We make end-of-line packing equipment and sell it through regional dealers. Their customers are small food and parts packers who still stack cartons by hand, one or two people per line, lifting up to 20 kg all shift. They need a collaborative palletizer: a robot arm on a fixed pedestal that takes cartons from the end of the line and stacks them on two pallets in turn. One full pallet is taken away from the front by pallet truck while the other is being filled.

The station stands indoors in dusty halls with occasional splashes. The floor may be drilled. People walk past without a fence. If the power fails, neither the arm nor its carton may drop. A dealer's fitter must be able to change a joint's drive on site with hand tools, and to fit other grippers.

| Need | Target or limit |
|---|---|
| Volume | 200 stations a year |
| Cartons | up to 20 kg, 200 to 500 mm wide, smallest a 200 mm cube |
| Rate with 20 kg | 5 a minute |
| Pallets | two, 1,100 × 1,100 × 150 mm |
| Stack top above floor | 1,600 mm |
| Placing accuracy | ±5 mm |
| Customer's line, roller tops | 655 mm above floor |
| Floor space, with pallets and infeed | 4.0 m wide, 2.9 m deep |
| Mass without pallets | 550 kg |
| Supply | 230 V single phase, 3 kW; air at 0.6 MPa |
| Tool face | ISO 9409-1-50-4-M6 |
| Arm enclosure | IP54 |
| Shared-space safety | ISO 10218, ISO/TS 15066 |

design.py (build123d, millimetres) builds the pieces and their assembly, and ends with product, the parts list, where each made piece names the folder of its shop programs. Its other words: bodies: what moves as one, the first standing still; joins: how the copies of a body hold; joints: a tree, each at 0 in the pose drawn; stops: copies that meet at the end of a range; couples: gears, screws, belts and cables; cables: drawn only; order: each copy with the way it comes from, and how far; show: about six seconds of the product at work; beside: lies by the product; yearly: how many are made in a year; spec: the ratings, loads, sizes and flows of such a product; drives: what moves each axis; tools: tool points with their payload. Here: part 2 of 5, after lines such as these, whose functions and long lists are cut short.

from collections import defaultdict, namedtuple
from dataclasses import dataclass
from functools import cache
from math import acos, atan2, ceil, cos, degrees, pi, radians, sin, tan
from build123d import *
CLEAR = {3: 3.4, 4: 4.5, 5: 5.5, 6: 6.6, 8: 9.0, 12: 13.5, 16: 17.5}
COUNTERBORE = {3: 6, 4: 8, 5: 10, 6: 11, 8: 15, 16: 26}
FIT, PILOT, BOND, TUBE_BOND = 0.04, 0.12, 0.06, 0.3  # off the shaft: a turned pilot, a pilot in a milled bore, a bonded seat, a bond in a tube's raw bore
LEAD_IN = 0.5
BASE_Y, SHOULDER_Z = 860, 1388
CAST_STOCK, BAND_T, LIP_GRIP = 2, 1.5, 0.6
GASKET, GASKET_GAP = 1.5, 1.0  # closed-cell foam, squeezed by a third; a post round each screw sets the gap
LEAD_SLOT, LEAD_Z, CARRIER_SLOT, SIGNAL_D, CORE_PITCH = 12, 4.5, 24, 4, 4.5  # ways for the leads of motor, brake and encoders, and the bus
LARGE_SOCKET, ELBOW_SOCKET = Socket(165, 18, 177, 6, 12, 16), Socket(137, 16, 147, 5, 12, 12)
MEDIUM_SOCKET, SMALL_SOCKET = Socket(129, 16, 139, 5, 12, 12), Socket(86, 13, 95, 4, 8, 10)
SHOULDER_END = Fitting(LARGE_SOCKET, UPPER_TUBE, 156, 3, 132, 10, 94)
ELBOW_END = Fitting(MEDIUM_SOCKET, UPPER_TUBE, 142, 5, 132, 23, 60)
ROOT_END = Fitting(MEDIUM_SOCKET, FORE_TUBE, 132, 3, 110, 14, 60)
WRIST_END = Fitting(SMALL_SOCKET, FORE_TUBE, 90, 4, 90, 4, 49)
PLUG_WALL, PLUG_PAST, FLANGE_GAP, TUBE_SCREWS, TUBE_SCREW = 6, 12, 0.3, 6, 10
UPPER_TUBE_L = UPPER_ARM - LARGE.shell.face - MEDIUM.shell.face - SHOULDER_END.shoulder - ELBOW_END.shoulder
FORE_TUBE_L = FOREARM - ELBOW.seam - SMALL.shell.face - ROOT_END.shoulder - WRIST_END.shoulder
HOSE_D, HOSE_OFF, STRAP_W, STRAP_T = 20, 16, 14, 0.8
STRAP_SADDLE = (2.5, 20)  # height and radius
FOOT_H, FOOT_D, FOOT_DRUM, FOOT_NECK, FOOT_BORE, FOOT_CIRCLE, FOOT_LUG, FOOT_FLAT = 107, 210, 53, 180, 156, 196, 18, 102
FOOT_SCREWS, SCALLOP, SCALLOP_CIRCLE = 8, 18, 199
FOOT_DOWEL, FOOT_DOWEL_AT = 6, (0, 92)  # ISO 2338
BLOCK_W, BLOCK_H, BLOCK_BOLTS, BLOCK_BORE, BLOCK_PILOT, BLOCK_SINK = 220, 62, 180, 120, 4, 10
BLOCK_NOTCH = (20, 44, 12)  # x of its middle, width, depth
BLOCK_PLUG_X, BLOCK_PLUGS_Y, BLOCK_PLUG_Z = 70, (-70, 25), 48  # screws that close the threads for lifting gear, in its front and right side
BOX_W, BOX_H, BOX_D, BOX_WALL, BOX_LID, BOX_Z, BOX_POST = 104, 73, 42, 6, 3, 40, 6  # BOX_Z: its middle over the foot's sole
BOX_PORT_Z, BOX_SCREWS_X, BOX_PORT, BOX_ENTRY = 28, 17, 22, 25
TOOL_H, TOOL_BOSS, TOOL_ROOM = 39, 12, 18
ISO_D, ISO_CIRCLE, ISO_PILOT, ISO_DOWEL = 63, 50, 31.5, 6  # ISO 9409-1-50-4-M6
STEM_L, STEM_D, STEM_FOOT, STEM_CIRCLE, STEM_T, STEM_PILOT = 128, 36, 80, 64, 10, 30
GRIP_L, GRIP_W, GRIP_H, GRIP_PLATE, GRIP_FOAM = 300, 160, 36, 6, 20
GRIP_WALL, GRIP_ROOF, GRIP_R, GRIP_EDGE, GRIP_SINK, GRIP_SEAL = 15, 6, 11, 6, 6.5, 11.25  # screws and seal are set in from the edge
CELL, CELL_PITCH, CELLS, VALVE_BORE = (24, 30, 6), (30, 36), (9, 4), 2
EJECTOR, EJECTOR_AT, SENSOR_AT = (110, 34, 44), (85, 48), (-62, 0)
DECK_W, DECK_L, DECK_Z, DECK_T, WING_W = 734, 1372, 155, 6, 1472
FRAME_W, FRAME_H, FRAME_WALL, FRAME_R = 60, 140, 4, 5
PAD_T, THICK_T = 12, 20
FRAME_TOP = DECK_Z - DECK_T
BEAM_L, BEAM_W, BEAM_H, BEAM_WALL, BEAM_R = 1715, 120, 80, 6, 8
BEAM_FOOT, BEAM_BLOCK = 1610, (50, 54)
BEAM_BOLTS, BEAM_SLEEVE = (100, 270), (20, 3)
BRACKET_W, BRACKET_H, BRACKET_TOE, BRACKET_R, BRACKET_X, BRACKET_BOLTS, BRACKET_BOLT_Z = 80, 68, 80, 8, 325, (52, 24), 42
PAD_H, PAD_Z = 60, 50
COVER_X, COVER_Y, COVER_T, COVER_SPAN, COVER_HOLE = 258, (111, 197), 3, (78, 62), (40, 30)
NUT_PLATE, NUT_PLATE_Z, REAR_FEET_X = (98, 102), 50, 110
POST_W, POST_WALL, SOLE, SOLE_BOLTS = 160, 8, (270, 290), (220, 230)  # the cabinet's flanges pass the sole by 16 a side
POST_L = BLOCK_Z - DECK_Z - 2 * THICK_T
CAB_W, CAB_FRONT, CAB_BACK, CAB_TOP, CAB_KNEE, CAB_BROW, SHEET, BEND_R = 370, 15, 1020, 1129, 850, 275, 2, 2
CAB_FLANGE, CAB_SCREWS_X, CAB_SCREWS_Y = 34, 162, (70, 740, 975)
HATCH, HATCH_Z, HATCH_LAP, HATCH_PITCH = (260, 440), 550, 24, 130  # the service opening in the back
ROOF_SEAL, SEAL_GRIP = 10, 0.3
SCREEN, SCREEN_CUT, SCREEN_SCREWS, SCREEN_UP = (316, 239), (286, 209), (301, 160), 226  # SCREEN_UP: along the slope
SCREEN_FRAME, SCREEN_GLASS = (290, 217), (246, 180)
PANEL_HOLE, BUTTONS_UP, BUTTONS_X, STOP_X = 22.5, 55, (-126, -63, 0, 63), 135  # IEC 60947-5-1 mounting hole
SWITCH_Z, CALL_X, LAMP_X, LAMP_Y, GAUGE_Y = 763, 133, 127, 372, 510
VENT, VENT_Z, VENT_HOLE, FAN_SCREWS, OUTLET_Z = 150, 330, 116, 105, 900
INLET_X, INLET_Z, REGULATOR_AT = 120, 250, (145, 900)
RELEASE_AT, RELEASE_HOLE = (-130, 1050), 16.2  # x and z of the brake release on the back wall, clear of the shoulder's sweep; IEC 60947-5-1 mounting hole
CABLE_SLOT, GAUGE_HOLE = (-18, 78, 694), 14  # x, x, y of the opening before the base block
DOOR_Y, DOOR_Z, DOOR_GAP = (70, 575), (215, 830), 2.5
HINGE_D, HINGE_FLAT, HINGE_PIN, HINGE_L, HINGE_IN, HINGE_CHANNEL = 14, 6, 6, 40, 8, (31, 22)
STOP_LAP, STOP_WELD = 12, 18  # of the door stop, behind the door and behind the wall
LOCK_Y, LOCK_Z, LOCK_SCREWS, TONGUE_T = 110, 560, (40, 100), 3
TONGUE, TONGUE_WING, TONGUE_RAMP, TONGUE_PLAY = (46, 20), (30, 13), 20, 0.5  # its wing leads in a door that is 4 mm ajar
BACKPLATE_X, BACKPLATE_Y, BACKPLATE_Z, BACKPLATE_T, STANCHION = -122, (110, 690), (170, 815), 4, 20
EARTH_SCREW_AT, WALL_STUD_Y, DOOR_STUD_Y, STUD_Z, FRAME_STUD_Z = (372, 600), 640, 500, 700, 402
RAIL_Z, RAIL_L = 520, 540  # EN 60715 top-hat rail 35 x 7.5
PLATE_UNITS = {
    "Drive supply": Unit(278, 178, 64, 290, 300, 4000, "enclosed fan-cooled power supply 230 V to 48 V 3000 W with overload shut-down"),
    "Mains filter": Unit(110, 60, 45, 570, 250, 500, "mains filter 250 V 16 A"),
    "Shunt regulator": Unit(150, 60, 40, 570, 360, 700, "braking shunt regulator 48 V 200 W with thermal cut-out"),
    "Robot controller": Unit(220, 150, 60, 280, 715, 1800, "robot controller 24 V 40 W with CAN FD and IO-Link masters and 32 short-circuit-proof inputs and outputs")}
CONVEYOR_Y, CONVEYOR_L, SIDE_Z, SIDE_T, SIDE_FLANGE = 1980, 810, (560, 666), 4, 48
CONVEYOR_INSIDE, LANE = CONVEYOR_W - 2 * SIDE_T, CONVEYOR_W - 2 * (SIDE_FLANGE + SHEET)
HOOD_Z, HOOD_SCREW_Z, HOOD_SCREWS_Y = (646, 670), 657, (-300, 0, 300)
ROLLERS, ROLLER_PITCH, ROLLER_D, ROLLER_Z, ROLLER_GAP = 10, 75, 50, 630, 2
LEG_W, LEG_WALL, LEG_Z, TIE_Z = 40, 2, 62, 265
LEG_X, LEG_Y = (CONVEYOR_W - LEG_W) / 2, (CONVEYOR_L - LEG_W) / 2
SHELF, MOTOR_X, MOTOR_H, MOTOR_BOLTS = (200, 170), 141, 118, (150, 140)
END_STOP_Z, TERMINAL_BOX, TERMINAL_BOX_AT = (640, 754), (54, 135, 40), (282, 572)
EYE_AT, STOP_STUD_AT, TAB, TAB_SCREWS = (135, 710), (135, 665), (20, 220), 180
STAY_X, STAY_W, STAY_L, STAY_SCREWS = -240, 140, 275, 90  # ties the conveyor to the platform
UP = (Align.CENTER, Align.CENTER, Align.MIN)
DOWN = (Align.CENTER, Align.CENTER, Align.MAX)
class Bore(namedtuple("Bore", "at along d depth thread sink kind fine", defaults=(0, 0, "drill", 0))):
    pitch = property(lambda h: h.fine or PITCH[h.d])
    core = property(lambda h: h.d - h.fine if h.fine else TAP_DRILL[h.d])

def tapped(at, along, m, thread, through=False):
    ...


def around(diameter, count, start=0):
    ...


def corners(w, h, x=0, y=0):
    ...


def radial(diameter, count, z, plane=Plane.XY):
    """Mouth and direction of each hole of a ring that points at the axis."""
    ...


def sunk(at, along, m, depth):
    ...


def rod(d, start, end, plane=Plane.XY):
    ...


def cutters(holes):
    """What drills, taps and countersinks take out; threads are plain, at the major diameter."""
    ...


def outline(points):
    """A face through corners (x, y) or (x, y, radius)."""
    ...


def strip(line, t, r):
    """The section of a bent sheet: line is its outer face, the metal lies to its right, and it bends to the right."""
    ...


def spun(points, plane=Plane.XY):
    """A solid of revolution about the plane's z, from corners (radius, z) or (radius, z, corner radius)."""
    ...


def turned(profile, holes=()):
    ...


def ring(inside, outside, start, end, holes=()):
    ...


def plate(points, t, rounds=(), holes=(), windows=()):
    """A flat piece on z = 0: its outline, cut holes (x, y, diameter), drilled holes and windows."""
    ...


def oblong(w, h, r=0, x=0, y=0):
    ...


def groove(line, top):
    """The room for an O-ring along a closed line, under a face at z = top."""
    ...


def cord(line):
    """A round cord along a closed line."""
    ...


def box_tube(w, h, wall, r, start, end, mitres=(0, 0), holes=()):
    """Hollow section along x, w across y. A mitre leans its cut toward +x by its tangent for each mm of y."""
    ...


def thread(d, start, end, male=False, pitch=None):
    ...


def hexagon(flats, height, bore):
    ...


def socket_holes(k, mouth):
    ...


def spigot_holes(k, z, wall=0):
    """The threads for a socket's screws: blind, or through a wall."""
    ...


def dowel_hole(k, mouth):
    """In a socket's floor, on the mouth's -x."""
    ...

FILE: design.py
def make_connector(deep, wide, high):
    with BuildPart() as plug:
        Box(deep, wide, high, align=UP)
        chamfer(plug.edges().filter_by(Axis.Z).group_by(Axis.X)[0], deep / 4)  # keyed
    return plug.part


def make_lip_seal(j):
    """Drawn free: the lip reaches into the output flange, and the rim into the skirt."""
    d, rim = j.output.d - PILOT - LIP_GRIP, j.skirt + LIP_GRIP / 2
    return turned([(d, -2), (d, -3), (d + 3, -5), (rim - 3, -3), (rim - 3, -6), (rim, -6), (rim, -1), (d + 3, -1)])


# ================================================================ link tubes
def fitting_profile(f):
    k, plug = f.socket, f.tube.d - 2 * f.tube.wall - TUBE_BOND
    bore, end = f.tube.d - 2 * (f.tube.wall + PLUG_WALL), f.screws + PLUG_PAST
    flare = [(f.flange, f.flange_t, 1), (f.cone, f.flange_t)] if f.flange > f.tube.d else []
    return [(bore, -k.depth, LEAD_IN), (k.d - PILOT, -k.depth, 0.8), (k.d - PILOT, FLANGE_GAP), (f.flange, FLANGE_GAP), *flare, (f.tube.d, f.shoulder), (plug, f.shoulder), (plug, end, 1), (bore, end, LEAD_IN)]


def fitting_holes(f):
    wall = (f.socket.d - f.tube.d) / 2 + f.tube.wall + PLUG_WALL
    return (spigot_holes(f.socket, -f.socket.screw_in, wall if wall < f.socket.screw else 0)
            + [tapped(at, along, f.tube.m, PLUG_WALL + 1, True) for at, along in radial(f.tube.d - 2 * f.tube.wall - TUBE_BOND, TUBE_SCREWS, f.screws)])


def tube_holes(near, far, length):
    t = near.tube
    return [sunk(at, along, t.m, t.wall + 1) for z in (near.screws - near.shoulder, length - far.screws + far.shoulder) for at, along in radial(t.d, TUBE_SCREWS, z)]


def link_tube(near, far, length):
    return ring(near.tube.d - 2 * near.tube.wall, near.tube.d, 0, length, tube_holes(near, far, length))


def make_shoulder_fitting(): return turned(fitting_profile(SHOULDER_END), fitting_holes(SHOULDER_END))
def make_elbow_fitting(): return turned(fitting_profile(ELBOW_END), fitting_holes(ELBOW_END))
def make_forearm_fitting(): return turned(fitting_profile(ROOT_END), fitting_holes(ROOT_END))
def make_wrist_fitting(): return turned(fitting_profile(WRIST_END), fitting_holes(WRIST_END))
def make_upper_arm_tube(): return link_tube(SHOULDER_END, ELBOW_END, UPPER_TUBE_L)
def make_forearm_tube(): return link_tube(ROOT_END, WRIST_END, FORE_TUBE_L)


def strap_band(t):
    """Runs round the tube, and over the saddle in the hose clip's slot."""
    rise, small = STRAP_SADDLE
    centre = t.d / 2 + rise - small
    leaves = degrees(acos((t.d / 2 - small) / centre))
    with BuildPart() as band:
        with BuildSketch(Plane.XY.offset(-STRAP_W / 2)):
            for grow, mode in ((STRAP_T, Mode.ADD), (0, Mode.SUBTRACT)):
                with BuildLine():
                    round_tube = CenterArc((0, 0), t.d / 2 + grow, leaves, 360 - 2 * leaves)
                    over_saddle = CenterArc((centre, 0), small + grow, -leaves, 2 * leaves)
                    Line(round_tube @ 1, over_saddle @ 0)
                    Line(over_saddle @ 1, round_tube @ 0)
                make_face(mode=mode)
        extrude(amount=STRAP_W)
    return band.part


def make_hose_strap(t):
    with BuildPart() as strap:
        add(strap_band(t))
        with Locations(Rot(0, 0, 50) * Pos(t.d / 2 + 0.2, 0, 0)):  # its worm housing
            Box(8, 20, STRAP_W, align=(Align.MIN, Align.CENTER, Align.CENTER))
    return strap.part


def make_hose_clip(t):
    with BuildPart() as clip:
        with BuildSketch(Plane.XY.offset(-10)):
            with Locations((t.d / 2 + 4, 0)):
                Rectangle(14, 30)
            with Locations((t.d / 2 + HOSE_OFF, 0)):
                Circle(HOSE_D / 2 + 4.5)
                Circle(HOSE_D / 2 + 0.3, mode=Mode.SUBTRACT)
            Circle(t.d / 2, mode=Mode.SUBTRACT)
        extrude(amount=20)
        add(strap_band(t), mode=Mode.SUBTRACT)
    return clip.part


# ================================================================ base block, foot and junction box
FOOT_PROFILE = [(FOOT_BORE, 0, LEAD_IN), (FOOT_D, 0, 1), (FOOT_D, FOOT_DRUM - 4), (FOOT_NECK, FOOT_DRUM + 2), (FOOT_NECK, FOOT_H - LARGE_SOCKET.band), (LARGE_SOCKET.outside, FOOT_H - LARGE_SOCKET.band),
                (LARGE_SOCKET.outside, FOOT_H), (LARGE_SOCKET.d, FOOT_H, LEAD_IN), (LARGE_SOCKET.d, FOOT_H - LARGE_SOCKET.depth), (BLOCK_BORE, FOOT_H - LARGE_SOCKET.depth),
                (BLOCK_BORE, FOOT_H - LARGE_SOCKET.depth - 8), (FOOT_BORE, FOOT_H - LARGE_SOCKET.depth - 8)]
FOOT_SPOTS = around(FOOT_CIRCLE, FOOT_SCREWS, 180 / FOOT_SCREWS)
FOOT_HOLES = [Bore((x, y, 0), (0, 0, 1), CLEAR[8], FOOT_LUG) for x, y in FOOT_SPOTS] + [Bore((*FOOT_DOWEL_AT, 0), (0, 0, 1), FOOT_DOWEL + 0.1, FOOT_DOWEL + 2)]
FOOT_SIDE_HOLES = [*socket_holes(LARGE_SOCKET, Plane.XY.offset(FOOT_H)), dowel_hole(LARGE_SOCKET, Plane.XY.offset(FOOT_H)),
                   Bore((0, -FOOT_FLAT, BOX_PORT_Z), (0, 1, 0), BOX_PORT, FOOT_FLAT - FOOT_BORE / 2 + 2),
                   *[tapped((x, -FOOT_FLAT, BOX_Z), (0, 1, 0), 5, 12) for x in (-BOX_SCREWS_X, BOX_SCREWS_X)]]


def make_foot():
    with BuildPart() as foot:
        add(turned(FOOT_PROFILE))
        with BuildSketch(Plane.XY.offset(FOOT_LUG)):  # scallops for the screws
            with PolarLocations(SCALLOP_CIRCLE / 2 + 10, FOOT_SCREWS, 180 / FOOT_SCREWS):
                SlotCenterToCenter(20, SCALLOP)
        extrude(amount=FOOT_DRUM, mode=Mode.SUBTRACT)
        split(bisect_by=Plane.XZ.offset(FOOT_FLAT), keep=Keep.BOTTOM)  # the junction box's seat
        add(cutters(FOOT_HOLES + FOOT_SIDE_HOLES), mode=Mode.SUBTRACT)
    return foot.part


BLOCK_HOLES = [*[tapped((x, y, BLOCK_H), (0, 0, -1), 8, 20) for x, y in FOOT_SPOTS], Bore((*FOOT_DOWEL_AT, BLOCK_H), (0, 0, -1), FOOT_DOWEL, FOOT_DOWEL + 1, kind="ream"),
               *[Bore((x, y, BLOCK_H), (0, 0, -1), CLEAR[16], BLOCK_H) for x, y in corners(BLOCK_BOLTS, BLOCK_BOLTS)],
               *[Bore((x, y, BLOCK_H), (0, 0, -1), COUNTERBORE[16], BLOCK_SINK, kind="flat") for x, y in corners(BLOCK_BOLTS, BLOCK_BOLTS)]]

BLOCK_SIDE_HOLES = [tapped((BLOCK_PLUG_X, -BLOCK_W / 2, BLOCK_PLUG_Z), (0, 1, 0), 8, 14), *[tapped((BLOCK_W / 2, y, BLOCK_PLUG_Z), (-1, 0, 0), 8, 14) for y in BLOCK_PLUGS_Y]]


def block_outline():
    x, w, deep = BLOCK_NOTCH
    edge = -BLOCK_W / 2
    first, *others = oblong(BLOCK_W, BLOCK_W, 3)
    return [first, (x - w / 2, edge), (x - w / 2, edge + deep, 11), (x + w / 2, edge + deep, 11), (x + w / 2, edge), *others]


def make_base_block():
    with BuildPart() as block:
        extrude(outline(block_outline()), BLOCK_H)
        Cylinder((FOOT_BORE - PILOT) / 2, BLOCK_H + BLOCK_PILOT, align=UP)  # the foot's pilot
        Hole(BLOCK_BORE / 2)
        add(cutters(BLOCK_HOLES + BLOCK_SIDE_HOLES), mode=Mode.SUBTRACT)
    return block.part


LID_SPOTS = corners(BOX_W - 2 * BOX_POST, BOX_H - 2 * BOX_POST)
BOX_HOLES = [*[tapped((x, y, BOX_D), (0, 0, -1), 4, 9) for x, y in LID_SPOTS], Bore((0, BOX_PORT_Z - BOX_Z, BOX_WALL), (0, 0, -1), BOX_PORT, BOX_WALL),
             *[Bore((x, 0, BOX_WALL), (0, 0, -1), CLEAR[5], BOX_WALL) for x in (-BOX_SCREWS_X, BOX_SCREWS_X)]]
BOX_HOSE, BOX_SOCKET, BOX_TRUNK, BOX_SPARE = (-BOX_W / 2, 4, 24), (BOX_W / 2, -6, 20), (BLOCK_NOTCH[0], -BOX_H / 2, 25), (0, BOX_H / 2, 24)
BOX_SIDE_HOLES = [tapped(BOX_HOSE, (1, 0, 0), 20, BOX_WALL, True), tapped(BOX_SOCKET, (-1, 0, 0), 20, BOX_WALL, True), Bore(BOX_TRUNK, (0, 1, 0), BOX_ENTRY, BOX_WALL + 2),
                  Bore(BOX_SPARE, (0, -1, 0), 16, BOX_WALL, BOX_WALL, fine=1.5)]  # IEC 60423 entry, M16 x 1.5
BUS_WAY, BUS_ROW = Vector(-3, 4), Vector(cos(radians(50)), sin(radians(50)))  # the bus lies in a row, square to its way to the foot
LEAD_WAYS = {"air": (-2, -6, 8), "pendant": (7.5, 4, 4), "pendant stop": (7.5, -1.5, 4)}  # from the entry's middle
TRUNK_WAYS = [(*tuple(BUS_WAY + BUS_ROW * (k * CORE_PITCH))[:2], SIGNAL_D) for k in (-1, 0, 1)] + list(LEAD_WAYS.values())


def box_seal_line():
    """Along the middle of the rim, and across each post inside its screw."""
    x, y, cut = (BOX_W - BOX_WALL) / 2, (BOX_H - BOX_WALL) / 2, 14.5
    return [(i * a, k * b, 6) for i, k in ((1, 1), (-1, 1), (-1, -1), (1, -1)) for a, b in [(x, y - cut), (x - cut, y)][::i * k]]


def box_pocket():
    """The room in the junction box, which leaves a post in each corner."""
    x, y, post = BOX_W / 2 - BOX_WALL, BOX_H / 2 - BOX_WALL, 10
    quarter = [(x, y - post, 5.5), (x - post, y - post, 3), (x - post, y, 5.5)]
    return [(i * a, k * b, r) for i, k in ((1, 1), (-1, 1), (-1, -1), (1, -1)) for a, b, r in quarter[::i * k]]


def make_junction_box():
    with BuildPart() as box:
        extrude(outline(oblong(BOX_W, BOX_H, 4)), BOX_D)
        extrude(Plane.XY.offset(BOX_WALL) * outline(box_pocket()), BOX_D, mode=Mode.SUBTRACT)
        add([groove(box_seal_line(), BOX_D), *cutters(BOX_HOLES + BOX_SIDE_HOLES)], mode=Mode.SUBTRACT)
    return box.part


def make_lid_seal(): return cord(box_seal_line())


def make_trunk_grommet():
    return turned([(0, -1.5), (BOX_ENTRY + 3, -1.5), (BOX_ENTRY + 3, 0), (BOX_ENTRY + 0.4, 0), (BOX_ENTRY + 0.4, BOX_WALL, 0.5), (0, BOX_WALL)],
                  [Bore((x, y, -1.5), (0, 0, 1), d, BOX_WALL + 1.5) for x, y, d in TRUNK_WAYS])


def make_junction_box_lid():
    return plate(oblong(BOX_W, BOX_H, 4), BOX_LID, [(x, y, CLEAR[4]) for x, y in LID_SPOTS])


def make_hose_gland():
    return turned([(14, -BOX_WALL), (20, -BOX_WALL), (20, 0), (29, 0), (29, 6), (26, 6), (26, 24, 2), (HOSE_D + 0.6, 24), (HOSE_D + 0.6, 4), (14, 4)])


def make_service_socket():
    with BuildPart() as socket:
        Box(34, 42, 42, align=UP)
        fillet(socket.edges(), 3)
        Cylinder(10, BOX_WALL, align=DOWN)
        with Locations((0, -21, 18)):  # the latch of its cover, and the roller on the latch
            Box(26, 10, 28)
        with Locations((0, -27, 12)):
            Cylinder(4, 30, rotation=(0, 90, 0))
    return socket.part


def make_blanking_plug(): return turned([(0, -BOX_WALL), (16, -BOX_WALL, 0.8), (16, 0), (22, 0), (22, 2, 0.8), (0, 2)])


# ================================================================ tool flange and gripper
TOOL_FACE = TOOL_H + TOOL_BOSS
TOOL_PROFILE = [(SMALL_SOCKET.d, 0, LEAD_IN), (SMALL_SOCKET.outside, 0, 0.5), (SMALL_SOCKET.outside, TOOL_H, 3), (ISO_D, TOOL_H), (ISO_D, TOOL_FACE, 0.5), (ISO_PILOT, TOOL_FACE, LEAD_IN),
                (ISO_PILOT, TOOL_FACE - 6), (20, TOOL_FACE - 6), (20, SMALL_SOCKET.depth + TOOL_ROOM), (58, SMALL_SOCKET.depth + TOOL_ROOM), (58, SMALL_SOCKET.depth), (SMALL_SOCKET.d, SMALL_SOCKET.depth)]
ISO_SPOTS, DOWEL_SPOT = around(ISO_CIRCLE, 4, 45), (ISO_CIRCLE / 2, 0)
TOOL_MOUTH = Plane((0, 0, 0), x_dir=(1, 0, 0), z_dir=(0, 0, -1))
TOOL_PLUG = radial(SMALL_SOCKET.outside, 8, SMALL_SOCKET.depth + TOOL_ROOM / 2)[2]
TOOL_HOLES = [*[tapped((x, y, TOOL_FACE), (0, 0, -1), 6, 12) for x, y in ISO_SPOTS], Bore((*DOWEL_SPOT, TOOL_FACE), (0, 0, -1), ISO_DOWEL, 7, kind="ream"),
              *socket_holes(SMALL_SOCKET, TOOL_MOUTH), dowel_hole(SMALL_SOCKET, TOOL_MOUTH)._replace(kind="flat"), Bore(*TOOL_PLUG, 8, 20, 12, fine=1)]  # IEC 61076-2-104 socket, M8 x 1
STEM_PROFILE = [(20, -5), (ISO_PILOT - FIT, -5, LEAD_IN), (ISO_PILOT - FIT, 0), (ISO_D, 0, 0.5), (ISO_D, STEM_T), (STEM_D, STEM_T), (STEM_D, STEM_L - STEM_T),
                (STEM_FOOT, STEM_L - STEM_T), (STEM_FOOT, STEM_L, 0.5), (STEM_PILOT - FIT, STEM_L), (STEM_PILOT - FIT, STEM_L + 3, LEAD_IN), (20, STEM_L + 3)]
STEM_SPOTS = around(STEM_CIRCLE, 4)
STEM_HOLES = [*[Bore((x, y, 0), (0, 0, 1), CLEAR[6], STEM_T) for x, y in ISO_SPOTS], Bore((*DOWEL_SPOT, 0), (0, 0, 1), ISO_DOWEL + 0.1, STEM_T),
              *[Bore((x, y, STEM_L), (0, 0, -1), 12, STEM_T) for x, y in ISO_SPOTS],  # the upper screws and their driver pass here
              *[tapped((x, y, STEM_L), (0, 0, -1), 6, STEM_T, True) for x, y in STEM_SPOTS]]


def make_tool_flange(): return turned(TOOL_PROFILE, TOOL_HOLES)
def make_gripper_stem(): return turned(STEM_PROFILE, STEM_HOLES)


GRIP_SPOTS = [(x, way * (GRIP_W / 2 - GRIP_EDGE)) for way in (-1, 1) for x in (-135, -45, 45, 135)] + [(way * (GRIP_L / 2 - GRIP_EDGE), 0) for way in (-1, 1)]
SUCTION = [tuple(spot.position)[:2] for spot in GridLocations(*CELL_PITCH, *CELLS)]
CHAMBER = oblong(GRIP_L - 2 * GRIP_WALL, GRIP_W - 2 * GRIP_WALL, GRIP_R)
GRIP_SEAL_LINE = oblong(GRIP_L - 2 * GRIP_SEAL, GRIP_W - 2 * GRIP_SEAL, GRIP_R + GRIP_WALL - GRIP_SEAL)
EJECTOR_SPOTS, EJECTOR_PORT = [(EJECTOR_AT[0] + x, EJECTOR_AT[1]) for x in (-20, 40)], (EJECTOR_AT[0] + 10, EJECTOR_AT[1])
GRIP_HOLES = [Bore((0, 0, 0), (0, 0, 1), STEM_PILOT, 3.3, kind="flat"), *[Bore((x, y, 0), (0, 0, 1), CLEAR[6], GRIP_ROOF) for x, y in STEM_SPOTS],
              *[tapped((x, y, 0), (0, 0, 1), 4, GRIP_ROOF, True) for x, y in EJECTOR_SPOTS], Bore((*EJECTOR_PORT, 0), (0, 0, 1), 12, GRIP_ROOF), tapped((*SENSOR_AT, 0), (0, 0, 1), 5, GRIP_ROOF, True),
              *[Bore((x, y, 0), (0, 0, 1), CLEAR[4], GRIP_H) for x, y in GRIP_SPOTS], *[Bore((x, y, 0), (0, 0, 1), COUNTERBORE[4], GRIP_SINK, kind="flat") for x, y in GRIP_SPOTS]]
GRIP_PLATE_HOLES = [tapped((x, y, 0), (0, 0, 1), 4, GRIP_PLATE, True) for x, y in GRIP_SPOTS] + [tapped((x, y, 0), (0, 0, 1), 5, GRIP_PLATE, True) for x, y in SUCTION]


def make_gripper_body():
    with BuildPart() as body:
        extrude(outline(oblong(GRIP_L, GRIP_W, 4)), GRIP_H)
        extrude(Plane.XY.offset(GRIP_ROOF) * outline(CHAMBER), GRIP_H, mode=Mode.SUBTRACT)  # the vacuum chamber
        add([groove(GRIP_SEAL_LINE, GRIP_H), *cutters(GRIP_HOLES)], mode=Mode.SUBTRACT)
    return body.part


def make_gripper_seal(): return cord(GRIP_SEAL_LINE)
def make_sealing_ring(): return ring(6.2, 9.9, 0, 1)
def make_suction_plate(): return plate(oblong(GRIP_L, GRIP_W, 4), GRIP_PLATE, holes=GRIP_PLATE_HOLES)
def make_suction_foam(): return plate(oblong(GRIP_L, GRIP_W, 4), GRIP_FOAM, windows=[oblong(*CELL, x, y) for x, y in SUCTION])


def make_flow_valve():
    with BuildPart() as valve:
        add(hexagon(8, 10, VALVE_BORE))
        add(ring(VALVE_BORE, 5, 1 - GRIP_PLATE, 0))
    return valve.part


def make_ejector():
    length, width, height = EJECTOR
    with BuildPart() as ejector:
        Box(length, width, height, align=DOWN)
        chamfer(ejector.edges().filter_by(Axis.X).group_by(Axis.Z)[0], 3)
        add(rod(24, -length / 2 - 8, -length / 2, Plane((0, 0, 13 - height), z_dir=(1, 0, 0))))  # hose tail
        add(cutters([Bore((x - EJECTOR_AT[0], 0, 0), (0, 0, -1), CLEAR[4], height) for x, _ in EJECTOR_SPOTS] + [Bore((EJECTOR_PORT[0] - EJECTOR_AT[0], 0, 0), (0, 0, -1), 12, 10)]), mode=Mode.SUBTRACT)
    return ejector.part


def make_vacuum_sensor(): return turned([(0, GRIP_ROOF - 1), (5, GRIP_ROOF - 1), (5, 0), (12, 0), (12, -16, 1), (0, -16)])


def make_tool_plug():
    with BuildPart() as plug:
        Cylinder(4, 10, align=DOWN)
        Cylinder(5.5, 18, align=UP)
        add(rod(10, 0, 34, Plane((0, 0, 12), z_dir=(1, 0, 0))))
    return plug.part


# ================================================================ platform, beam and pedestal
FRAME = (FRAME_W, FRAME_H, FRAME_WALL, FRAME_R)
SIDE_X = (DECK_W - FRAME_W) / 2
BEAM_Z, BEAM_Y = FRAME_TOP - BEAM_H / 2, DECK_L + BEAM_W / 2
BEAM = (BEAM_W, BEAM_H, BEAM_WALL, BEAM_R)
FRONT_FEET, REAR_FEET = [[(way * x, y) for way in (-1, 1)] for x, y in ((COVER_X, COVER_Y[0]), (REAR_FEET_X, DECK_L - THICK_T - NUT_PLATE[1] / 2))]
COVER_SPOTS = [(way * COVER_X, y, k, 0) for way in (-1, 1) for k, y in enumerate(COVER_Y)] + [(x, y, 0, 90) for x, y in REAR_FEET]  # x, y, size, turn
CABINET_SPOTS = [(way * CAB_SCREWS_X, y) for way in (-1, 1) for y in CAB_SCREWS_Y]
BACKPLATE_MID = sum(BACKPLATE_Y) / 2
STANCHION_YS, STANCHION_ZS = (BACKPLATE_Y[0] + STANCHION / 2, BACKPLATE_Y[1] - STANCHION / 2), (BACKPLATE_Z[0] + 20, BACKPLATE_Z[1] - 20)
SOLE_SPOTS = corners(*SOLE_BOLTS)
STAY_SPOTS, STAY_Y = [(k * STAY_SCREWS / 2, 20 - STAY_L) for k in (-1, 1)], CONVEYOR_Y - CONVEYOR_L / 2
DECK_HOLES = [*[tapped((x + a, y + b, DECK_T), (0, 0, -1), 6, DECK_T, True) for x, y, k, turn in COVER_SPOTS for a, b in around(COVER_SPAN[k], 2, turn)],
              *[tapped((x, y, DECK_T), (0, 0, -1), 6, DECK_T, True) for x, y in CABINET_SPOTS], *[tapped((STAY_X + x, STAY_Y + y, DECK_T), (0, 0, -1), 8, DECK_T, True) for x, y in STAY_SPOTS]]
SEAT_HOLES = [tapped((x, y, THICK_T), (0, 0, -1), 12, THICK_T, True) for x, y in SOLE_SPOTS]
SOLE_HOLES = [Bore((x, y, THICK_T), (0, 0, -1), CLEAR[12], THICK_T) for x, y in SOLE_SPOTS]
HEAD_HOLES = [tapped((x, y, THICK_T), (0, 0, -1), 16, THICK_T, True) for x, y in corners(BLOCK_BOLTS, BLOCK_BOLTS)]
REAR_PLATE_HOLES = [tapped((way * x, (FRAME_H - BEAM_H) / 2, THICK_T), (0, 0, -1), 12, THICK_T, True) for way in (-1, 1) for x in BEAM_BOLTS]
BRACKET_SPOTS = corners(*BRACKET_BOLTS, 0, BRACKET_BOLT_Z)
PAD_HOLES = [tapped((x, z - PAD_Z, PAD_T), (0, 0, -1), 8, PAD_T, True) for x, z in BRACKET_SPOTS]
BRACKET_HOLES = [Bore((x, -DECK_T, z), (0, 1, 0), CLEAR[8], DECK_T) for x, z in BRACKET_SPOTS]
FOOT_THREAD = [tapped((0, 0, THICK_T), (0, 0, -1), 16, THICK_T, True)]
BEAM_HOLES = [*[Bore((x, BEAM_W / 2, 0), (0, -1, 0), BEAM_SLEEVE[0], BEAM_W) for x in BEAM_BOLTS], Bore((BEAM_FOOT, 0, BEAM_H / 2), (0, 0, -1), 24, BEAM_WALL),
              *[tapped((BEAM_FOOT + way * COVER_SPAN[0] / 2, 0, BEAM_H / 2), (0, 0, -1), 6, BEAM_WALL, True) for way in (-1, 1)]]
BEAM_BLOCK_Z = FRAME_TOP - BEAM_H - BEAM_BLOCK[1] / 2
BEAM_BLOCK_HOLES = [tapped((BEAM_BLOCK[0] / 2, y, z - BEAM_BLOCK_Z), (-1, 0, 0), 8, 13) for y, z in BRACKET_SPOTS]


def make_side_tube(): return box_tube(*FRAME, FRAME_W / 2, DECK_L - THICK_T, (45, 0))
def make_front_tube(): return box_tube(*FRAME, -SIDE_X, SIDE_X, (45, -45))
def make_cross_tube(): return box_tube(*FRAME, FRAME_W / 2 - SIDE_X, SIDE_X - FRAME_W / 2)
def make_rear_plate(): return plate(oblong(DECK_W, FRAME_H), THICK_T, holes=REAR_PLATE_HOLES)
def make_seat_plate(): return plate(oblong(*SOLE, 8), THICK_T, holes=SEAT_HOLES)
def make_nut_plate(): return plate(oblong(*NUT_PLATE), THICK_T, holes=FOOT_THREAD)
def make_bracket_pad(): return plate(oblong(BRACKET_W, PAD_H, 6), PAD_T, holes=PAD_HOLES)
def make_rear_deck(): return plate(oblong(WING_W, BEAM_W), DECK_T)
def make_pallet_beam(): return box_tube(*BEAM, 1, BEAM_L - DECK_T, holes=BEAM_HOLES)
def make_beam_sleeve(): return ring(BEAM_SLEEVE[0] - 2 * BEAM_SLEEVE[1], BEAM_SLEEVE[0], 0, BEAM_W)
def make_beam_cap(): return plate(oblong(BEAM_W, BEAM_H, BEAM_R), DECK_T)
def make_pedestal_tube(): return box_tube(POST_W, POST_W, POST_WALL, 2 * POST_WALL, 0, POST_L)
def make_pedestal_sole(): return plate(oblong(*SOLE, 8), THICK_T, holes=SOLE_HOLES)
def make_pedestal_head(): return plate(oblong(BLOCK_W, BLOCK_W, 8), THICK_T, [(0, 0, 60)], HEAD_HOLES)


def make_deck():
    rounds = [(x, y, COVER_HOLE[k]) for x, y, k, _ in COVER_SPOTS] + [(x, BASE_Y + y, 14) for x, y in SOLE_SPOTS]
    return plate(oblong(DECK_W, DECK_L, 0, 0, DECK_L / 2), DECK_T, rounds, DECK_HOLES)


def make_beam_block():
    with BuildPart() as block:
        Box(BEAM_BLOCK[0], BRACKET_W, BEAM_BLOCK[1])
        add(cutters(BEAM_BLOCK_HOLES), mode=Mode.SUBTRACT)
    return block.part


def make_floor_bracket():
    with BuildPart() as bracket:
        extrude(Plane.YZ * strip([(0, BRACKET_H), (0, 0), (-BRACKET_TOE, 0)], DECK_T, BRACKET_R), BRACKET_W / 2, both=True)
        fillet(bracket.edges().filter_by(Axis.Z).group_by(Axis.Y)[0] + bracket.edges().filter_by(Axis.Y).group_by(Axis.Z)[-1], 8)
        with Locations((0, 30 - BRACKET_TOE, 0)):  # for an M16 anchor
            Cylinder(9, DECK_T, align=UP, mode=Mode.SUBTRACT)
        add(cutters(BRACKET_HOLES), mode=Mode.SUBTRACT)
    return bracket.part


def cover(k):
    span, deep = COVER_SPAN[k] / 2, COVER_HOLE[k] / 2 + 14
    return plate([(span + 24, 0, 10), (0, deep, 24), (-span - 24, 0, 10), (0, -deep, 24)], COVER_T, [(way * span, 0, CLEAR[6]) for way in (-1, 1)])


def make_cover_plate(): return cover(0)
def make_small_cover_plate(): return cover(1)


def make_levelling_foot(pad):
    with BuildPart() as foot:
        add(turned([(0, 0), (pad, 0), (pad, 6), (30, 14), (16, 14), (16, 110, 1), (0, 110)]))
        with Locations((0, 0, 14)):
            add(hexagon(24, 6, 15))
        with BuildSketch(Plane.XY.offset(110)):
            RegularPolygon(4, 6, major_radius=False)
        extrude(amount=-8, mode=Mode.SUBTRACT)
    return foot.part


# ================================================================ cabinet
FRONT = Plane((0, CAB_FRONT, 0), x_dir=(1, 0, 0), z_dir=(0, -1, 0))
SLOPE = Plane((0, CAB_FRONT, CAB_KNEE), x_dir=(1, 0, 0), z_dir=(0, CAB_KNEE - CAB_TOP, CAB_BROW - CAB_FRONT))
ROOF = Plane.XY.offset(CAB_TOP)
REAR = Plane((0, CAB_BACK, 0), x_dir=(-1, 0, 0), z_dir=(0, 1, 0))
FLANK = Plane((CAB_W / 2, 0, 0), x_dir=(0, 1, 0), z_dir=(1, 0, 0))
CAB_INSIDE = CAB_W - 2 * SHEET
CAB_LINE = [(CAB_FRONT, DECK_Z), (CAB_FRONT, CAB_KNEE), (CAB_BROW, CAB_TOP), (CAB_BACK, CAB_TOP)]
GAUGE_SPOTS = [(x, GAUGE_Y - 20) for x in (-14, 14)]
HINGE_AT = (CAB_INSIDE / 2 - HINGE_FLAT, DOOR_Y[1] - DOOR_GAP - HINGE_IN)


def vent_cuts(z):
    return [(0, z, VENT_HOLE)] + [(x, y, CLEAR[4]) for x, y in corners(FAN_SCREWS, FAN_SCREWS, 0, z)]


def end_wall(top):
    """Front and back come down to the deck, notched round the flanges of the sides."""
    toe, sill = CAB_W / 2 - CAB_FLANGE - 0.3, DECK_Z + SHEET + 0.2
    half = [(toe, DECK_Z, 0), (toe, sill, 0), (CAB_INSIDE / 2, sill, BEND_R + 0.2), (CAB_INSIDE / 2, top, 0)]
    return half + [(-x, z, r) for x, z, r in half[::-1]]


def make_cabinet_front():
    half = BLOCK_W / 2 + 3
    left, right, slot = CABLE_SLOT
    rounds = {
        FRONT: vent_cuts(VENT_Z) + [(x, SWITCH_Z, PANEL_HOLE) for x in (-CALL_X, 0, CALL_X)],
        SLOPE: [(x, BUTTONS_UP, PANEL_HOLE) for x in (*BUTTONS_X, STOP_X)] + [(x, y, CLEAR[4]) for x, y in corners(*SCREEN_SCREWS, 0, SCREEN_UP)],
        ROOF: [(way * LAMP_X, LAMP_Y, PANEL_HOLE) for way in (-1, 1)] + [(x, y, CLEAR[4]) for x, y in GAUGE_SPOTS] + [(0, GAUGE_Y + 36, GAUGE_HOLE)]}
    with BuildPart() as front:
        extrude(Plane.YZ * strip(CAB_LINE, SHEET, BEND_R), CAB_W / 2, both=True)
        extrude(Plane.XZ * outline(end_wall(CAB_TOP + 1)), -CAB_BACK - 1, mode=Mode.INTERSECT)
        add([rod(d, -SHEET, 0, face.shift_origin(face.from_local_coords((x, y)))) for face, spots in rounds.items() for x, y, d in spots], mode=Mode.SUBTRACT)
        extrude(SLOPE * outline(oblong(*SCREEN_CUT, 2, 0, SCREEN_UP)), -SHEET, mode=Mode.SUBTRACT)
        first, *others = oblong(2 * half, 2 * half, 2, 0, BASE_Y)
        extrude(ROOF * outline([first, (left, BASE_Y - half, 2), (left, slot, 2), (right, slot, 2), (right, BASE_Y - half, 2), *others]), -SHEET, mode=Mode.SUBTRACT)
    return front.part


def cabinet_side(way):
    """x = 0 is the outer face; way = 1 is the right side, which has the door."""
    with BuildPart() as side:
        section = strip([(0, CAB_TOP), (0, DECK_Z), (-CAB_FLANGE, DECK_Z)], SHEET, BEND_R)
        extrude(Plane.XZ.offset(-CAB_FRONT) * section, CAB_FRONT - CAB_BACK)
        shape = [(CAB_FRONT, 0), (*CAB_LINE[1], SHEET + BEND_R), (*CAB_LINE[2], SHEET + BEND_R), CAB_LINE[3], (CAB_BACK, 0)]
        extrude(Plane.YZ * outline(shape), 2 * CAB_FLANGE, both=True, mode=Mode.INTERSECT)
        with Locations(*[(CAB_SCREWS_X - CAB_W / 2, y, DECK_Z) for y in CAB_SCREWS_Y]):
            Cylinder(3.5, SHEET, align=UP, mode=Mode.SUBTRACT)
        if way > 0:
            extrude(Plane.YZ * outline(door_outline(0)), -SHEET, mode=Mode.SUBTRACT)
        else:
            mirror(about=Plane.YZ, mode=Mode.REPLACE)
    return side.part


def door_outline(gap):
    return oblong(DOOR_Y[1] - DOOR_Y[0] - 2 * gap, DOOR_Z[1] - DOOR_Z[0] - 2 * gap, 5 - gap, sum(DOOR_Y) / 2, sum(DOOR_Z) / 2)


def make_cabinet_right_side(): return cabinet_side(1)
def make_cabinet_left_side(): return cabinet_side(-1)


HATCH_ROWS, HATCH_X = [(k - 1.5) * HATCH_PITCH for k in range(4)], (HATCH[0] + HATCH_LAP) / 2
HATCH_CUTS = [(way * HATCH_X, HATCH_Z + z, 7) for way in (-1, 1) for z in HATCH_ROWS]
NUT_STRIP_HOLES = [tapped((0, z, DECK_T), (0, 0, -1), 6, DECK_T, True) for z in HATCH_ROWS]


def hatch_outline(grow):
    return oblong(HATCH[0] + 2 * grow, HATCH[1] + 2 * grow, 6, 0, HATCH_Z)


def make_cabinet_back():
    return plate(end_wall(CAB_TOP - SHEET), SHEET,
                 vent_cuts(OUTLET_Z) + [(INLET_X, INLET_Z, 20.5), (0, INLET_Z, 20.5), (-INLET_X, INLET_Z, 20.5)] + [(h.at[0] - REGULATOR_AT[0], REGULATOR_AT[1], CLEAR[4]) for h in REGULATOR_THREADS]
                 + [(-REGULATOR_AT[0], REGULATOR_AT[1] + z, d + 4) for z, d in REGULATOR_PORTS] + [(-RELEASE_AT[0], RELEASE_AT[1], RELEASE_HOLE)] + HATCH_CUTS, windows=[hatch_outline(0)])


def make_nut_strip(): return plate(oblong(20, HATCH[1]), DECK_T, holes=NUT_STRIP_HOLES)
def make_service_cover(): return plate(hatch_outline(HATCH_LAP), SHEET, HATCH_CUTS)
def make_service_gasket(): return plate(hatch_outline(HATCH_LAP - 1), GASKET, HATCH_CUTS, windows=[hatch_outline(0)])
def make_door(): return plate(door_outline(DOOR_GAP), SHEET, [(LOCK_Y, LOCK_Z, PANEL_HOLE)] + [(LOCK_Y, LOCK_Z - z, CLEAR[4]) for z in LOCK_SCREWS])


def make_roof_seal():
    """Lies on the roof and grips the base block, from one side of the cable entry round to the other."""
    left, right, outer, inner = CABLE_SLOT[0] - 2, CABLE_SLOT[1] + 2, BLOCK_W / 2 + ROOF_SEAL, BLOCK_W / 2 - SEAL_GRIP
    way_round = lambda half, r: [(right, -half), (half, -half, r), (half, half, r), (-half, half, r), (-half, -half, r), (left, -half)]
    return plate(way_round(outer, 8) + way_round(inner, 3)[::-1], SHEET)


STOP_Z = (DOOR_Z[0] - STOP_WELD, DOOR_Z[1] + STOP_WELD)
CHANNEL_LINE = [(x * HINGE_CHANNEL[1], y * HINGE_CHANNEL[0] / 2) for x, y in ((0, -1), (-1, -1), (-1, 1), (0, 1))]


def make_door_stop():
    """Backs the door's gap on three sides, as far as the hinge channel."""
    end, front, low, high = HINGE_AT[1] - HINGE_CHANNEL[0] / 2, DOOR_Y[0] + STOP_LAP, DOOR_Z[0] + STOP_LAP, DOOR_Z[1] - STOP_LAP
    return plate([(DOOR_Y[0] - STOP_WELD, STOP_Z[0], 4), (end, STOP_Z[0]), (end, low), (front, low, 4), (front, high, 4), (end, high), (end, STOP_Z[1]), (DOOR_Y[0] - STOP_WELD, STOP_Z[1], 4)], SHEET)

def make_hinge_channel():
    """Shuts the fourth side: the hinges and the door's rear edge swing inside it."""
    with BuildPart() as channel:
        extrude(strip(CHANNEL_LINE, SHEET, BEND_R), STOP_Z[1] - STOP_Z[0], dir=(0, 0, 1))
    return channel.part


KNUCKLE_PROFILE = [(HINGE_PIN + 0.2, 0), (HINGE_D, 0, 0.5), (HINGE_D, HINGE_L, 0.5), (HINGE_PIN + 0.2, HINGE_L)]
PIN_PROFILE = [(0, -HINGE_L), (HINGE_D, -HINGE_L, 0.5), (HINGE_D, 0, 0.5), (HINGE_PIN, 0), (HINGE_PIN, 16, 0.8), (0, 16)]


def hinge_half(profile):
    """Half of a weld-on hinge, with a flat that lies on the sheet."""
    with BuildPart() as half:
        add(turned(profile))
        split(bisect_by=Plane.YZ.offset(HINGE_FLAT), keep=Keep.BOTTOM)
    return half.part


def make_hinge_knuckle(): return hinge_half(KNUCKLE_PROFILE)
def make_hinge_pin(): return hinge_half(PIN_PROFILE)


LOCK_THREADS = [tapped((0, -z, 0), (0, 0, 1), 4, 7, True) for z in LOCK_SCREWS]
TONGUE_Z = -2 * SHEET - TONGUE_PLAY - TONGUE_T
TONGUE_BEND = -TONGUE[1] / 2 - 2
TONGUE_LINE = [(TONGUE_BEND - TONGUE_WING[1] * cos(radians(TONGUE_RAMP)), TONGUE_T - TONGUE_WING[1] * sin(radians(TONGUE_RAMP))), (TONGUE_BEND, TONGUE_T), (TONGUE[1] / 2, TONGUE_T)]
SPINDLE_THREAD = [tapped((0, 0, TONGUE_Z + 0.2), (0, 0, 1), 4, 9, True)]


def make_lock_case():
    with BuildPart() as case:
        extrude(outline(oblong(28, 134, 10, 0, -49)), 8)
        Cylinder(11, SHEET + 1, align=DOWN)
        Hole(7.1)
        add(cutters(LOCK_THREADS), mode=Mode.SUBTRACT)
    return case.part


def make_lock_handle():
    with BuildPart() as handle:
        extrude(Plane.XY.offset(8.1) * outline(oblong(18, 112, 8, 0, -46)), 6)
        add(rod(14, TONGUE_Z + TONGUE_T, 9))
        with Locations((0, 0, TONGUE_Z + 0.2)):
            Box(8, 8, TONGUE_T, align=UP)
        add(cutters(SPINDLE_THREAD), mode=Mode.SUBTRACT)
    return handle.part


def make_lock_tongue():
    (reach, width), wing = TONGUE, TONGUE_WING[0]
    with BuildPart() as tongue:
        extrude(Plane.YZ.offset(-reach) * strip(TONGUE_LINE, TONGUE_T, TONGUE_T), reach + width / 2)
        plan = [(-reach, -2 * width), (wing - reach, -2 * width), (wing - reach, -width / 2), (width / 2, -width / 2, 8), (width / 2, width / 2, 8), (-reach, width / 2, 8)]
        extrude(outline(plan), width, both=True, mode=Mode.INTERSECT)
        Box(8.2, 8.2, 2 * TONGUE_T, mode=Mode.SUBTRACT)
    return tongue.part


def make_tongue_washer(): return ring(4.3, 12, 0, 1)


def unit_screws(u):
    return corners(u.w + 14, u.h - 20)


RAIL_SPOTS = [(BACKPLATE_MID + y, RAIL_Z) for y in (-260, -20, 260)]
BACKPLATE_SPOTS = [(y, z) for y in STANCHION_YS for z in STANCHION_ZS]
BACKPLATE_HOLES = [tapped((y, z, BACKPLATE_T), (0, 0, -1), 4, BACKPLATE_T, True)
                   for y, z in [EARTH_SCREW_AT, *RAIL_SPOTS] + [(u.y + a, u.z + b) for u in PLATE_UNITS.values() for a, b in unit_screws(u)]]
STANCHION_L = BACKPLATE_Z[1] - DECK_Z
STANCHION_HOLES = [tapped((STANCHION / 2, 0, z - DECK_Z), (-1, 0, 0), 6, STANCHION, True) for z in STANCHION_ZS]


def make_backplate():
    (front, rear), (low, high) = BACKPLATE_Y, BACKPLATE_Z
    return plate(oblong(rear - front, high - low, 4, BACKPLATE_MID, (low + high) / 2), BACKPLATE_T, [(y, z, 7) for y, z in BACKPLATE_SPOTS], BACKPLATE_HOLES)


def make_stanchion():
    with BuildPart() as bar:
        Box(STANCHION, STANCHION, STANCHION_L, align=UP)
        add(cutters(STANCHION_HOLES), mode=Mode.SUBTRACT)
    return bar.part


def make_earth_screw(): return turned([(0, -BACKPLATE_T - 1), (4, -BACKPLATE_T - 1), (4, 0), (10, 0), (10, 3), (7, 3), (7, 7, 0.5), (0, 7)])


def make_earth_stud():
    with BuildPart() as stud:
        add(turned([(0, 0), (7.5, 0), (7.5, 1), (12, 1), (12, 4), (6, 4), (6, 16, 0.6), (0, 16)]))
        with Locations((0, 0, 4)):
            add(hexagon(10, 5.2, 5))
    return stud.part


def make_plate_unit(u):
    with BuildPart() as unit:
        add(plate(oblong(u.w + 28, u.h, 3), 2, [(x, y, CLEAR[4]) for x, y in unit_screws(u)]))
        Box(u.w, u.h, u.deep, align=UP)
        with Locations((0, 0, u.deep)), GridLocations(u.w / 9, 0, 7, 1):  # cooling slots
            Box(4, u.h / 2, 2, mode=Mode.SUBTRACT)
    return unit.part


def rail_section():
    half = [(13.5, 0), (13.5, 6.5), (17.5, 6.5), (17.5, 7.5), (12.5, 7.5), (12.5, 1)]
    return half + [(-y, z) for y, z in half[::-1]]


def make_mounting_rail():
    with BuildPart() as rail:
        extrude(Plane.YZ * outline(rail_section()), RAIL_L / 2, both=True)
        with Locations(*[(y - BACKPLATE_MID, 0) for y, _ in RAIL_SPOTS]):
            Hole(CLEAR[4] / 2)
    return rail.part


def make_rail_unit(u):
    half = [(u.h / 2, 4), (u.h / 2, 0.7 * u.deep), (22, 0.7 * u.deep), (22, u.deep)]
    hook = [(17.5, 7.5), (17.5, 6.5), (15.5, 6.5), (15.5, 4)]
    with BuildPart() as unit:
        extrude(Plane.YZ * outline(hook + half + [(-y, z) for y, z in (hook + half)[::-1]]), u.w / 2, both=True)
    return unit.part


# Panel devices: the panel's outer face is z = 0.
LEGEND_T, BARREL = 1.5, 16
BARREL_THREAD = [thread(22, (0, 0, 0), (0, 0, -BARREL), True, 1)]
BACK_THREAD = [thread(22, (0, 0, -SHEET), (0, 0, -SHEET - 8), False, 1)]
SCREEN_THREADS = [tapped((x, y, 0), (0, 0, 1), 4, 6.5, True) for x, y in corners(*SCREEN_SCREWS)]
GRILLE_THREADS = [tapped((x, y, 0), (0, 0, 1), 4, 7, True) for x, y in corners(FAN_SCREWS, FAN_SCREWS)]
GAUGE_THREADS = [tapped((x, 0, 0), (0, 0, 1), 4, 8, True) for x in (-11, 11)]
REGULATOR_THREADS = [tapped((x, 0, 0), (0, 0, 1), 4, 8, True) for x in (-14, 14)]
REGULATOR_PORTS = [(12, 8), (-12, 4)]  # height and tube of its two rear outlets


def operator(*head): return turned([(0, -BARREL), (22, -BARREL), (22, LEGEND_T), *head])
def make_button(): return operator((29, LEGEND_T), (29, 11, 1), (24, 11), (23, 15, 1.5), (0, 15))
def make_stop_button(): return operator((29, LEGEND_T), (29, 12), (22, 12), (22, 20), (40, 20), (40, 28), (30, 33), (0, 35))
def make_legend_holder(): return plate(oblong(30, 46, 4, 0, 8), LEGEND_T, [(0, 0, PANEL_HOLE)])
def make_stop_collar(): return ring(PANEL_HOLE, 52, 0, LEGEND_T)
def make_isolator_plate(): return plate(oblong(66, 66, 5), LEGEND_T, [(0, 0, PANEL_HOLE)])
def make_ring_nut(): return hexagon(27, 8, 22)
def make_release_button(): return turned([(0, -BARREL), (16, -BARREL), (16, 0), (22, 0), (22, 2, 0.8), (15, 2), (15, 1.5), (0, 1.5)])
def make_release_nut(): return hexagon(19, 4, 16)


def make_isolator_knob():
    with BuildPart() as knob:
        add(operator((62, LEGEND_T), (62, 16, 3), (0, 16)))
        with Locations((0, -3, 16)):
            Box(13, 62, 18, align=UP)
        fillet(knob.edges().group_by(Axis.Z)[-1], 3)
    return knob.part


def make_contact_block(w, h, deep):
    with BuildPart() as block:
        with Locations((0, 0, -SHEET)):
            Cylinder(15, 10, align=DOWN)
        with Locations((0, 0, -SHEET - 10)):
            Box(w, h, deep - SHEET - 10, align=DOWN)
        Cylinder(11, BARREL + 2, align=DOWN, mode=Mode.SUBTRACT)
    return block.part


def make_dome_lamp():
    with BuildPart() as lamp:
        add(spun([(0, -BARREL), (11, -BARREL), (11, 0), (24, 0), (24, 19, 2), (21, 19), (21, 42, 20), (0, 42)]))
        with Locations((0, 0, 10)), PolarLocations(24, 12):  # sound slots of its buzzer
            Box(3, 2.5, 9, mode=Mode.SUBTRACT)
    return lamp.part


def make_screen_case():
    with BuildPart() as case:
        extrude(outline(oblong(*SCREEN, 10)), 8)
        extrude(outline(oblong(SCREEN_CUT[0] - 2, SCREEN_CUT[1] - 2, 4)), -45)
        extrude(Plane.XY.offset(5.5) * outline(oblong(*SCREEN_FRAME, 4)), 3, mode=Mode.SUBTRACT)
        add(cutters(SCREEN_THREADS), mode=Mode.SUBTRACT)
    return case.part


def make_screen_frame(): return plate(oblong(*SCREEN_FRAME, 4), 2.5, windows=[oblong(SCREEN_GLASS[0] + 2.4, SCREEN_GLASS[1] + 2.4)])
def make_screen_bed(): return plate(oblong(SCREEN_GLASS[0] + 2.4, SCREEN_GLASS[1] + 2.4), 1, windows=[oblong(SCREEN_GLASS[0] - 10, SCREEN_GLASS[1] - 10)])
def make_screen_glass(): return plate(oblong(*SCREEN_GLASS), 1.5)


def make_vent_grille():
    with BuildPart() as grille:
        extrude(outline(oblong(VENT, VENT, 3)), 12)
        Cylinder(VENT_HOLE / 2, 8, align=UP, mode=Mode.SUBTRACT)
        with Locations((0, -3, 7.5)), GridLocations(0, 11.5, 1, 11):
            Box(VENT - 10, 6, 5, align=UP, mode=Mode.SUBTRACT)
        add(cutters(GRILLE_THREADS), mode=Mode.SUBTRACT)
    return grille.part


def make_fan():
    with BuildPart() as fan:
        add(plate(oblong(120, 120, 5), 27, [(0, 0, VENT_HOLE)] + [(x, y, CLEAR[4]) for x, y in corners(FAN_SCREWS, FAN_SCREWS)]))
        add([ring(d, d + 4, 25, 27) for d in range(54, 110, 16)])  # finger guard
        Cylinder(22, 25, align=UP)
        with Locations((0, 0, 22)), PolarLocations(40, 4):
            Box(40, 6, 3, align=UP)
        with Locations((0, 0, 11)), PolarLocations(37, 7):
            Box(36, 24, 1.5, rotation=(35, 0, 0))
    return fan.part


GAUGE_H, GAUGE_W, GAUGE_Z, GAUGE_FOOT = 62, 46, 38, 30


def make_gauge_bracket():
    with BuildPart() as bracket:
        extrude(Plane.YZ * strip([(0, GAUGE_H), (0, 0), (-GAUGE_FOOT, 0)], SHEET, BEND_R), GAUGE_W / 2, both=True)
        add(cutters([Bore((x, y - GAUGE_Y, 0), (0, 0, 1), CLEAR[4], SHEET) for x, y in GAUGE_SPOTS] + [Bore((0, 0, GAUGE_Z), (0, -1, 0), 10, SHEET)]
                    + [Bore((h.at[0], 0, GAUGE_Z), (0, -1, 0), CLEAR[4], SHEET) for h in GAUGE_THREADS]), mode=Mode.SUBTRACT)
    return bracket.part


def make_pressure_switch():
    with BuildPart() as switch:
        extrude(outline(oblong(34, 34, 3)), 26)
        with Locations((0, 4, 26)):
            Box(24, 15, 2, mode=Mode.SUBTRACT)
        with Locations((0, -10, 26)), GridLocations(9, 0, 3, 1):
            Box(6, 4, 2)
        add(cutters(GAUGE_THREADS), mode=Mode.SUBTRACT)
    return switch.part


def make_regulator():
    with BuildPart() as regulator:
        Box(44, 44, 46, align=UP)
        add(spun([(0, -95), (17, -95, 8), (17, 0), (14, 0), (14, 60, 2), (0, 60)], Plane((0, 0, 24), z_dir=(0, 1, 0))))
        add(cutters(REGULATOR_THREADS), mode=Mode.SUBTRACT)
    return regulator.part


TRUNK_AT = (BOX_TRUNK[0], BASE_Y - FOOT_FLAT - BOX_TRUNK[2])


def make_cable_entry():
    """A split rubber block that fills the opening before the base block and grips the trunk."""
    (left, right, slot), end = CABLE_SLOT, BASE_Y - BLOCK_W / 2 + SEAL_GRIP
    with BuildPart() as entry:
        extrude(Plane.XY.offset(-SHEET) * outline([(left, slot, 2), (right, slot, 2), (right, end), (left, end)]), SHEET)
        for z in (0, -SHEET - 1.5):  # lips over and under the sheet
            extrude(Plane.XY.offset(z) * outline([(left - 2, slot - 2, 4), (right + 2, slot - 2, 4), (right + 2, end), (left - 2, end)]), 1.5)
        for x, y, d in TRUNK_WAYS:
            with Locations((TRUNK_AT[0] + x, TRUNK_AT[1] + y)):
                Hole(d / 2)
    return entry.part


def make_gland(): return turned([(11, -10), (20, -10), (20, 0), (27, 0), (27, 5), (24, 5), (24, 24, 3), (11, 24)])
def make_gland_nut(): return hexagon(26, 6, 20)


# ================================================================ conveyor, pallets and carton
ROLLER_YS = [(k - (ROLLERS - 1) / 2) * ROLLER_PITCH for k in range(ROLLERS)]
LEG = (LEG_W, LEG_W, LEG_WALL, 2 * LEG_WALL)
SHELF_Z = TIE_Z + LEG_W / 2
DRIVE_Z = SHELF_Z + DECK_T + MOTOR_H
BAY = LEG_Y - LEG_W / 2  # half the room between the legs
SHELF_HOLES = [tapped((x, y, DECK_T), (0, 0, -1), 6, DECK_T, True) for x, y in corners(*MOTOR_BOLTS)]
AXLE_THREADS = [tapped((0, 0, way * CONVEYOR_INSIDE / 2), (0, 0, -way), 8, 16, True) for way in (-1, 1)]
STARTER_SPOTS, STARTER_SEAT = [(0, -55), (0, 55)], 11
STOP_HOLES = [Bore((*EYE_AT, DECK_T), (0, 0, -1), 12, DECK_T, DECK_T, fine=1),  # IEC 60947-5-2 sensor, M12 x 1
              *[tapped((TERMINAL_BOX_AT[0] + x, TERMINAL_BOX_AT[1] + y, DECK_T), (0, 0, -1), 4, DECK_T, True) for x, y in STARTER_SPOTS]]
# Rail, rail cover and belt guard have x = 0 on the rail's outer face; their corner lines are (x, z).
RAIL_LINE = [(0, SIDE_Z[1]), (0, SIDE_Z[0]), (-SIDE_FLANGE, SIDE_Z[0])]
HOOD_LINE = [(-SIDE_FLANGE - SHEET, ROLLER_Z + 0.5), (-SIDE_FLANGE - SHEET, HOOD_Z[1]), (SHEET, HOOD_Z[1]), (SHEET, HOOD_Z[0])]
GUARD_LINE = [(0, SIDE_Z[0] - 1), (0, SHELF_Z), (1 - SIDE_FLANGE, SHELF_Z)]
RAIL_HOLES = [tapped((0, y, HOOD_SCREW_Z), (-1, 0, 0), 4, SIDE_T, True) for y in HOOD_SCREWS_Y]
TAB_Y, TAB_Z = BAY - TAB[0] / 2, (SHELF_Z + SIDE_Z[0]) / 2
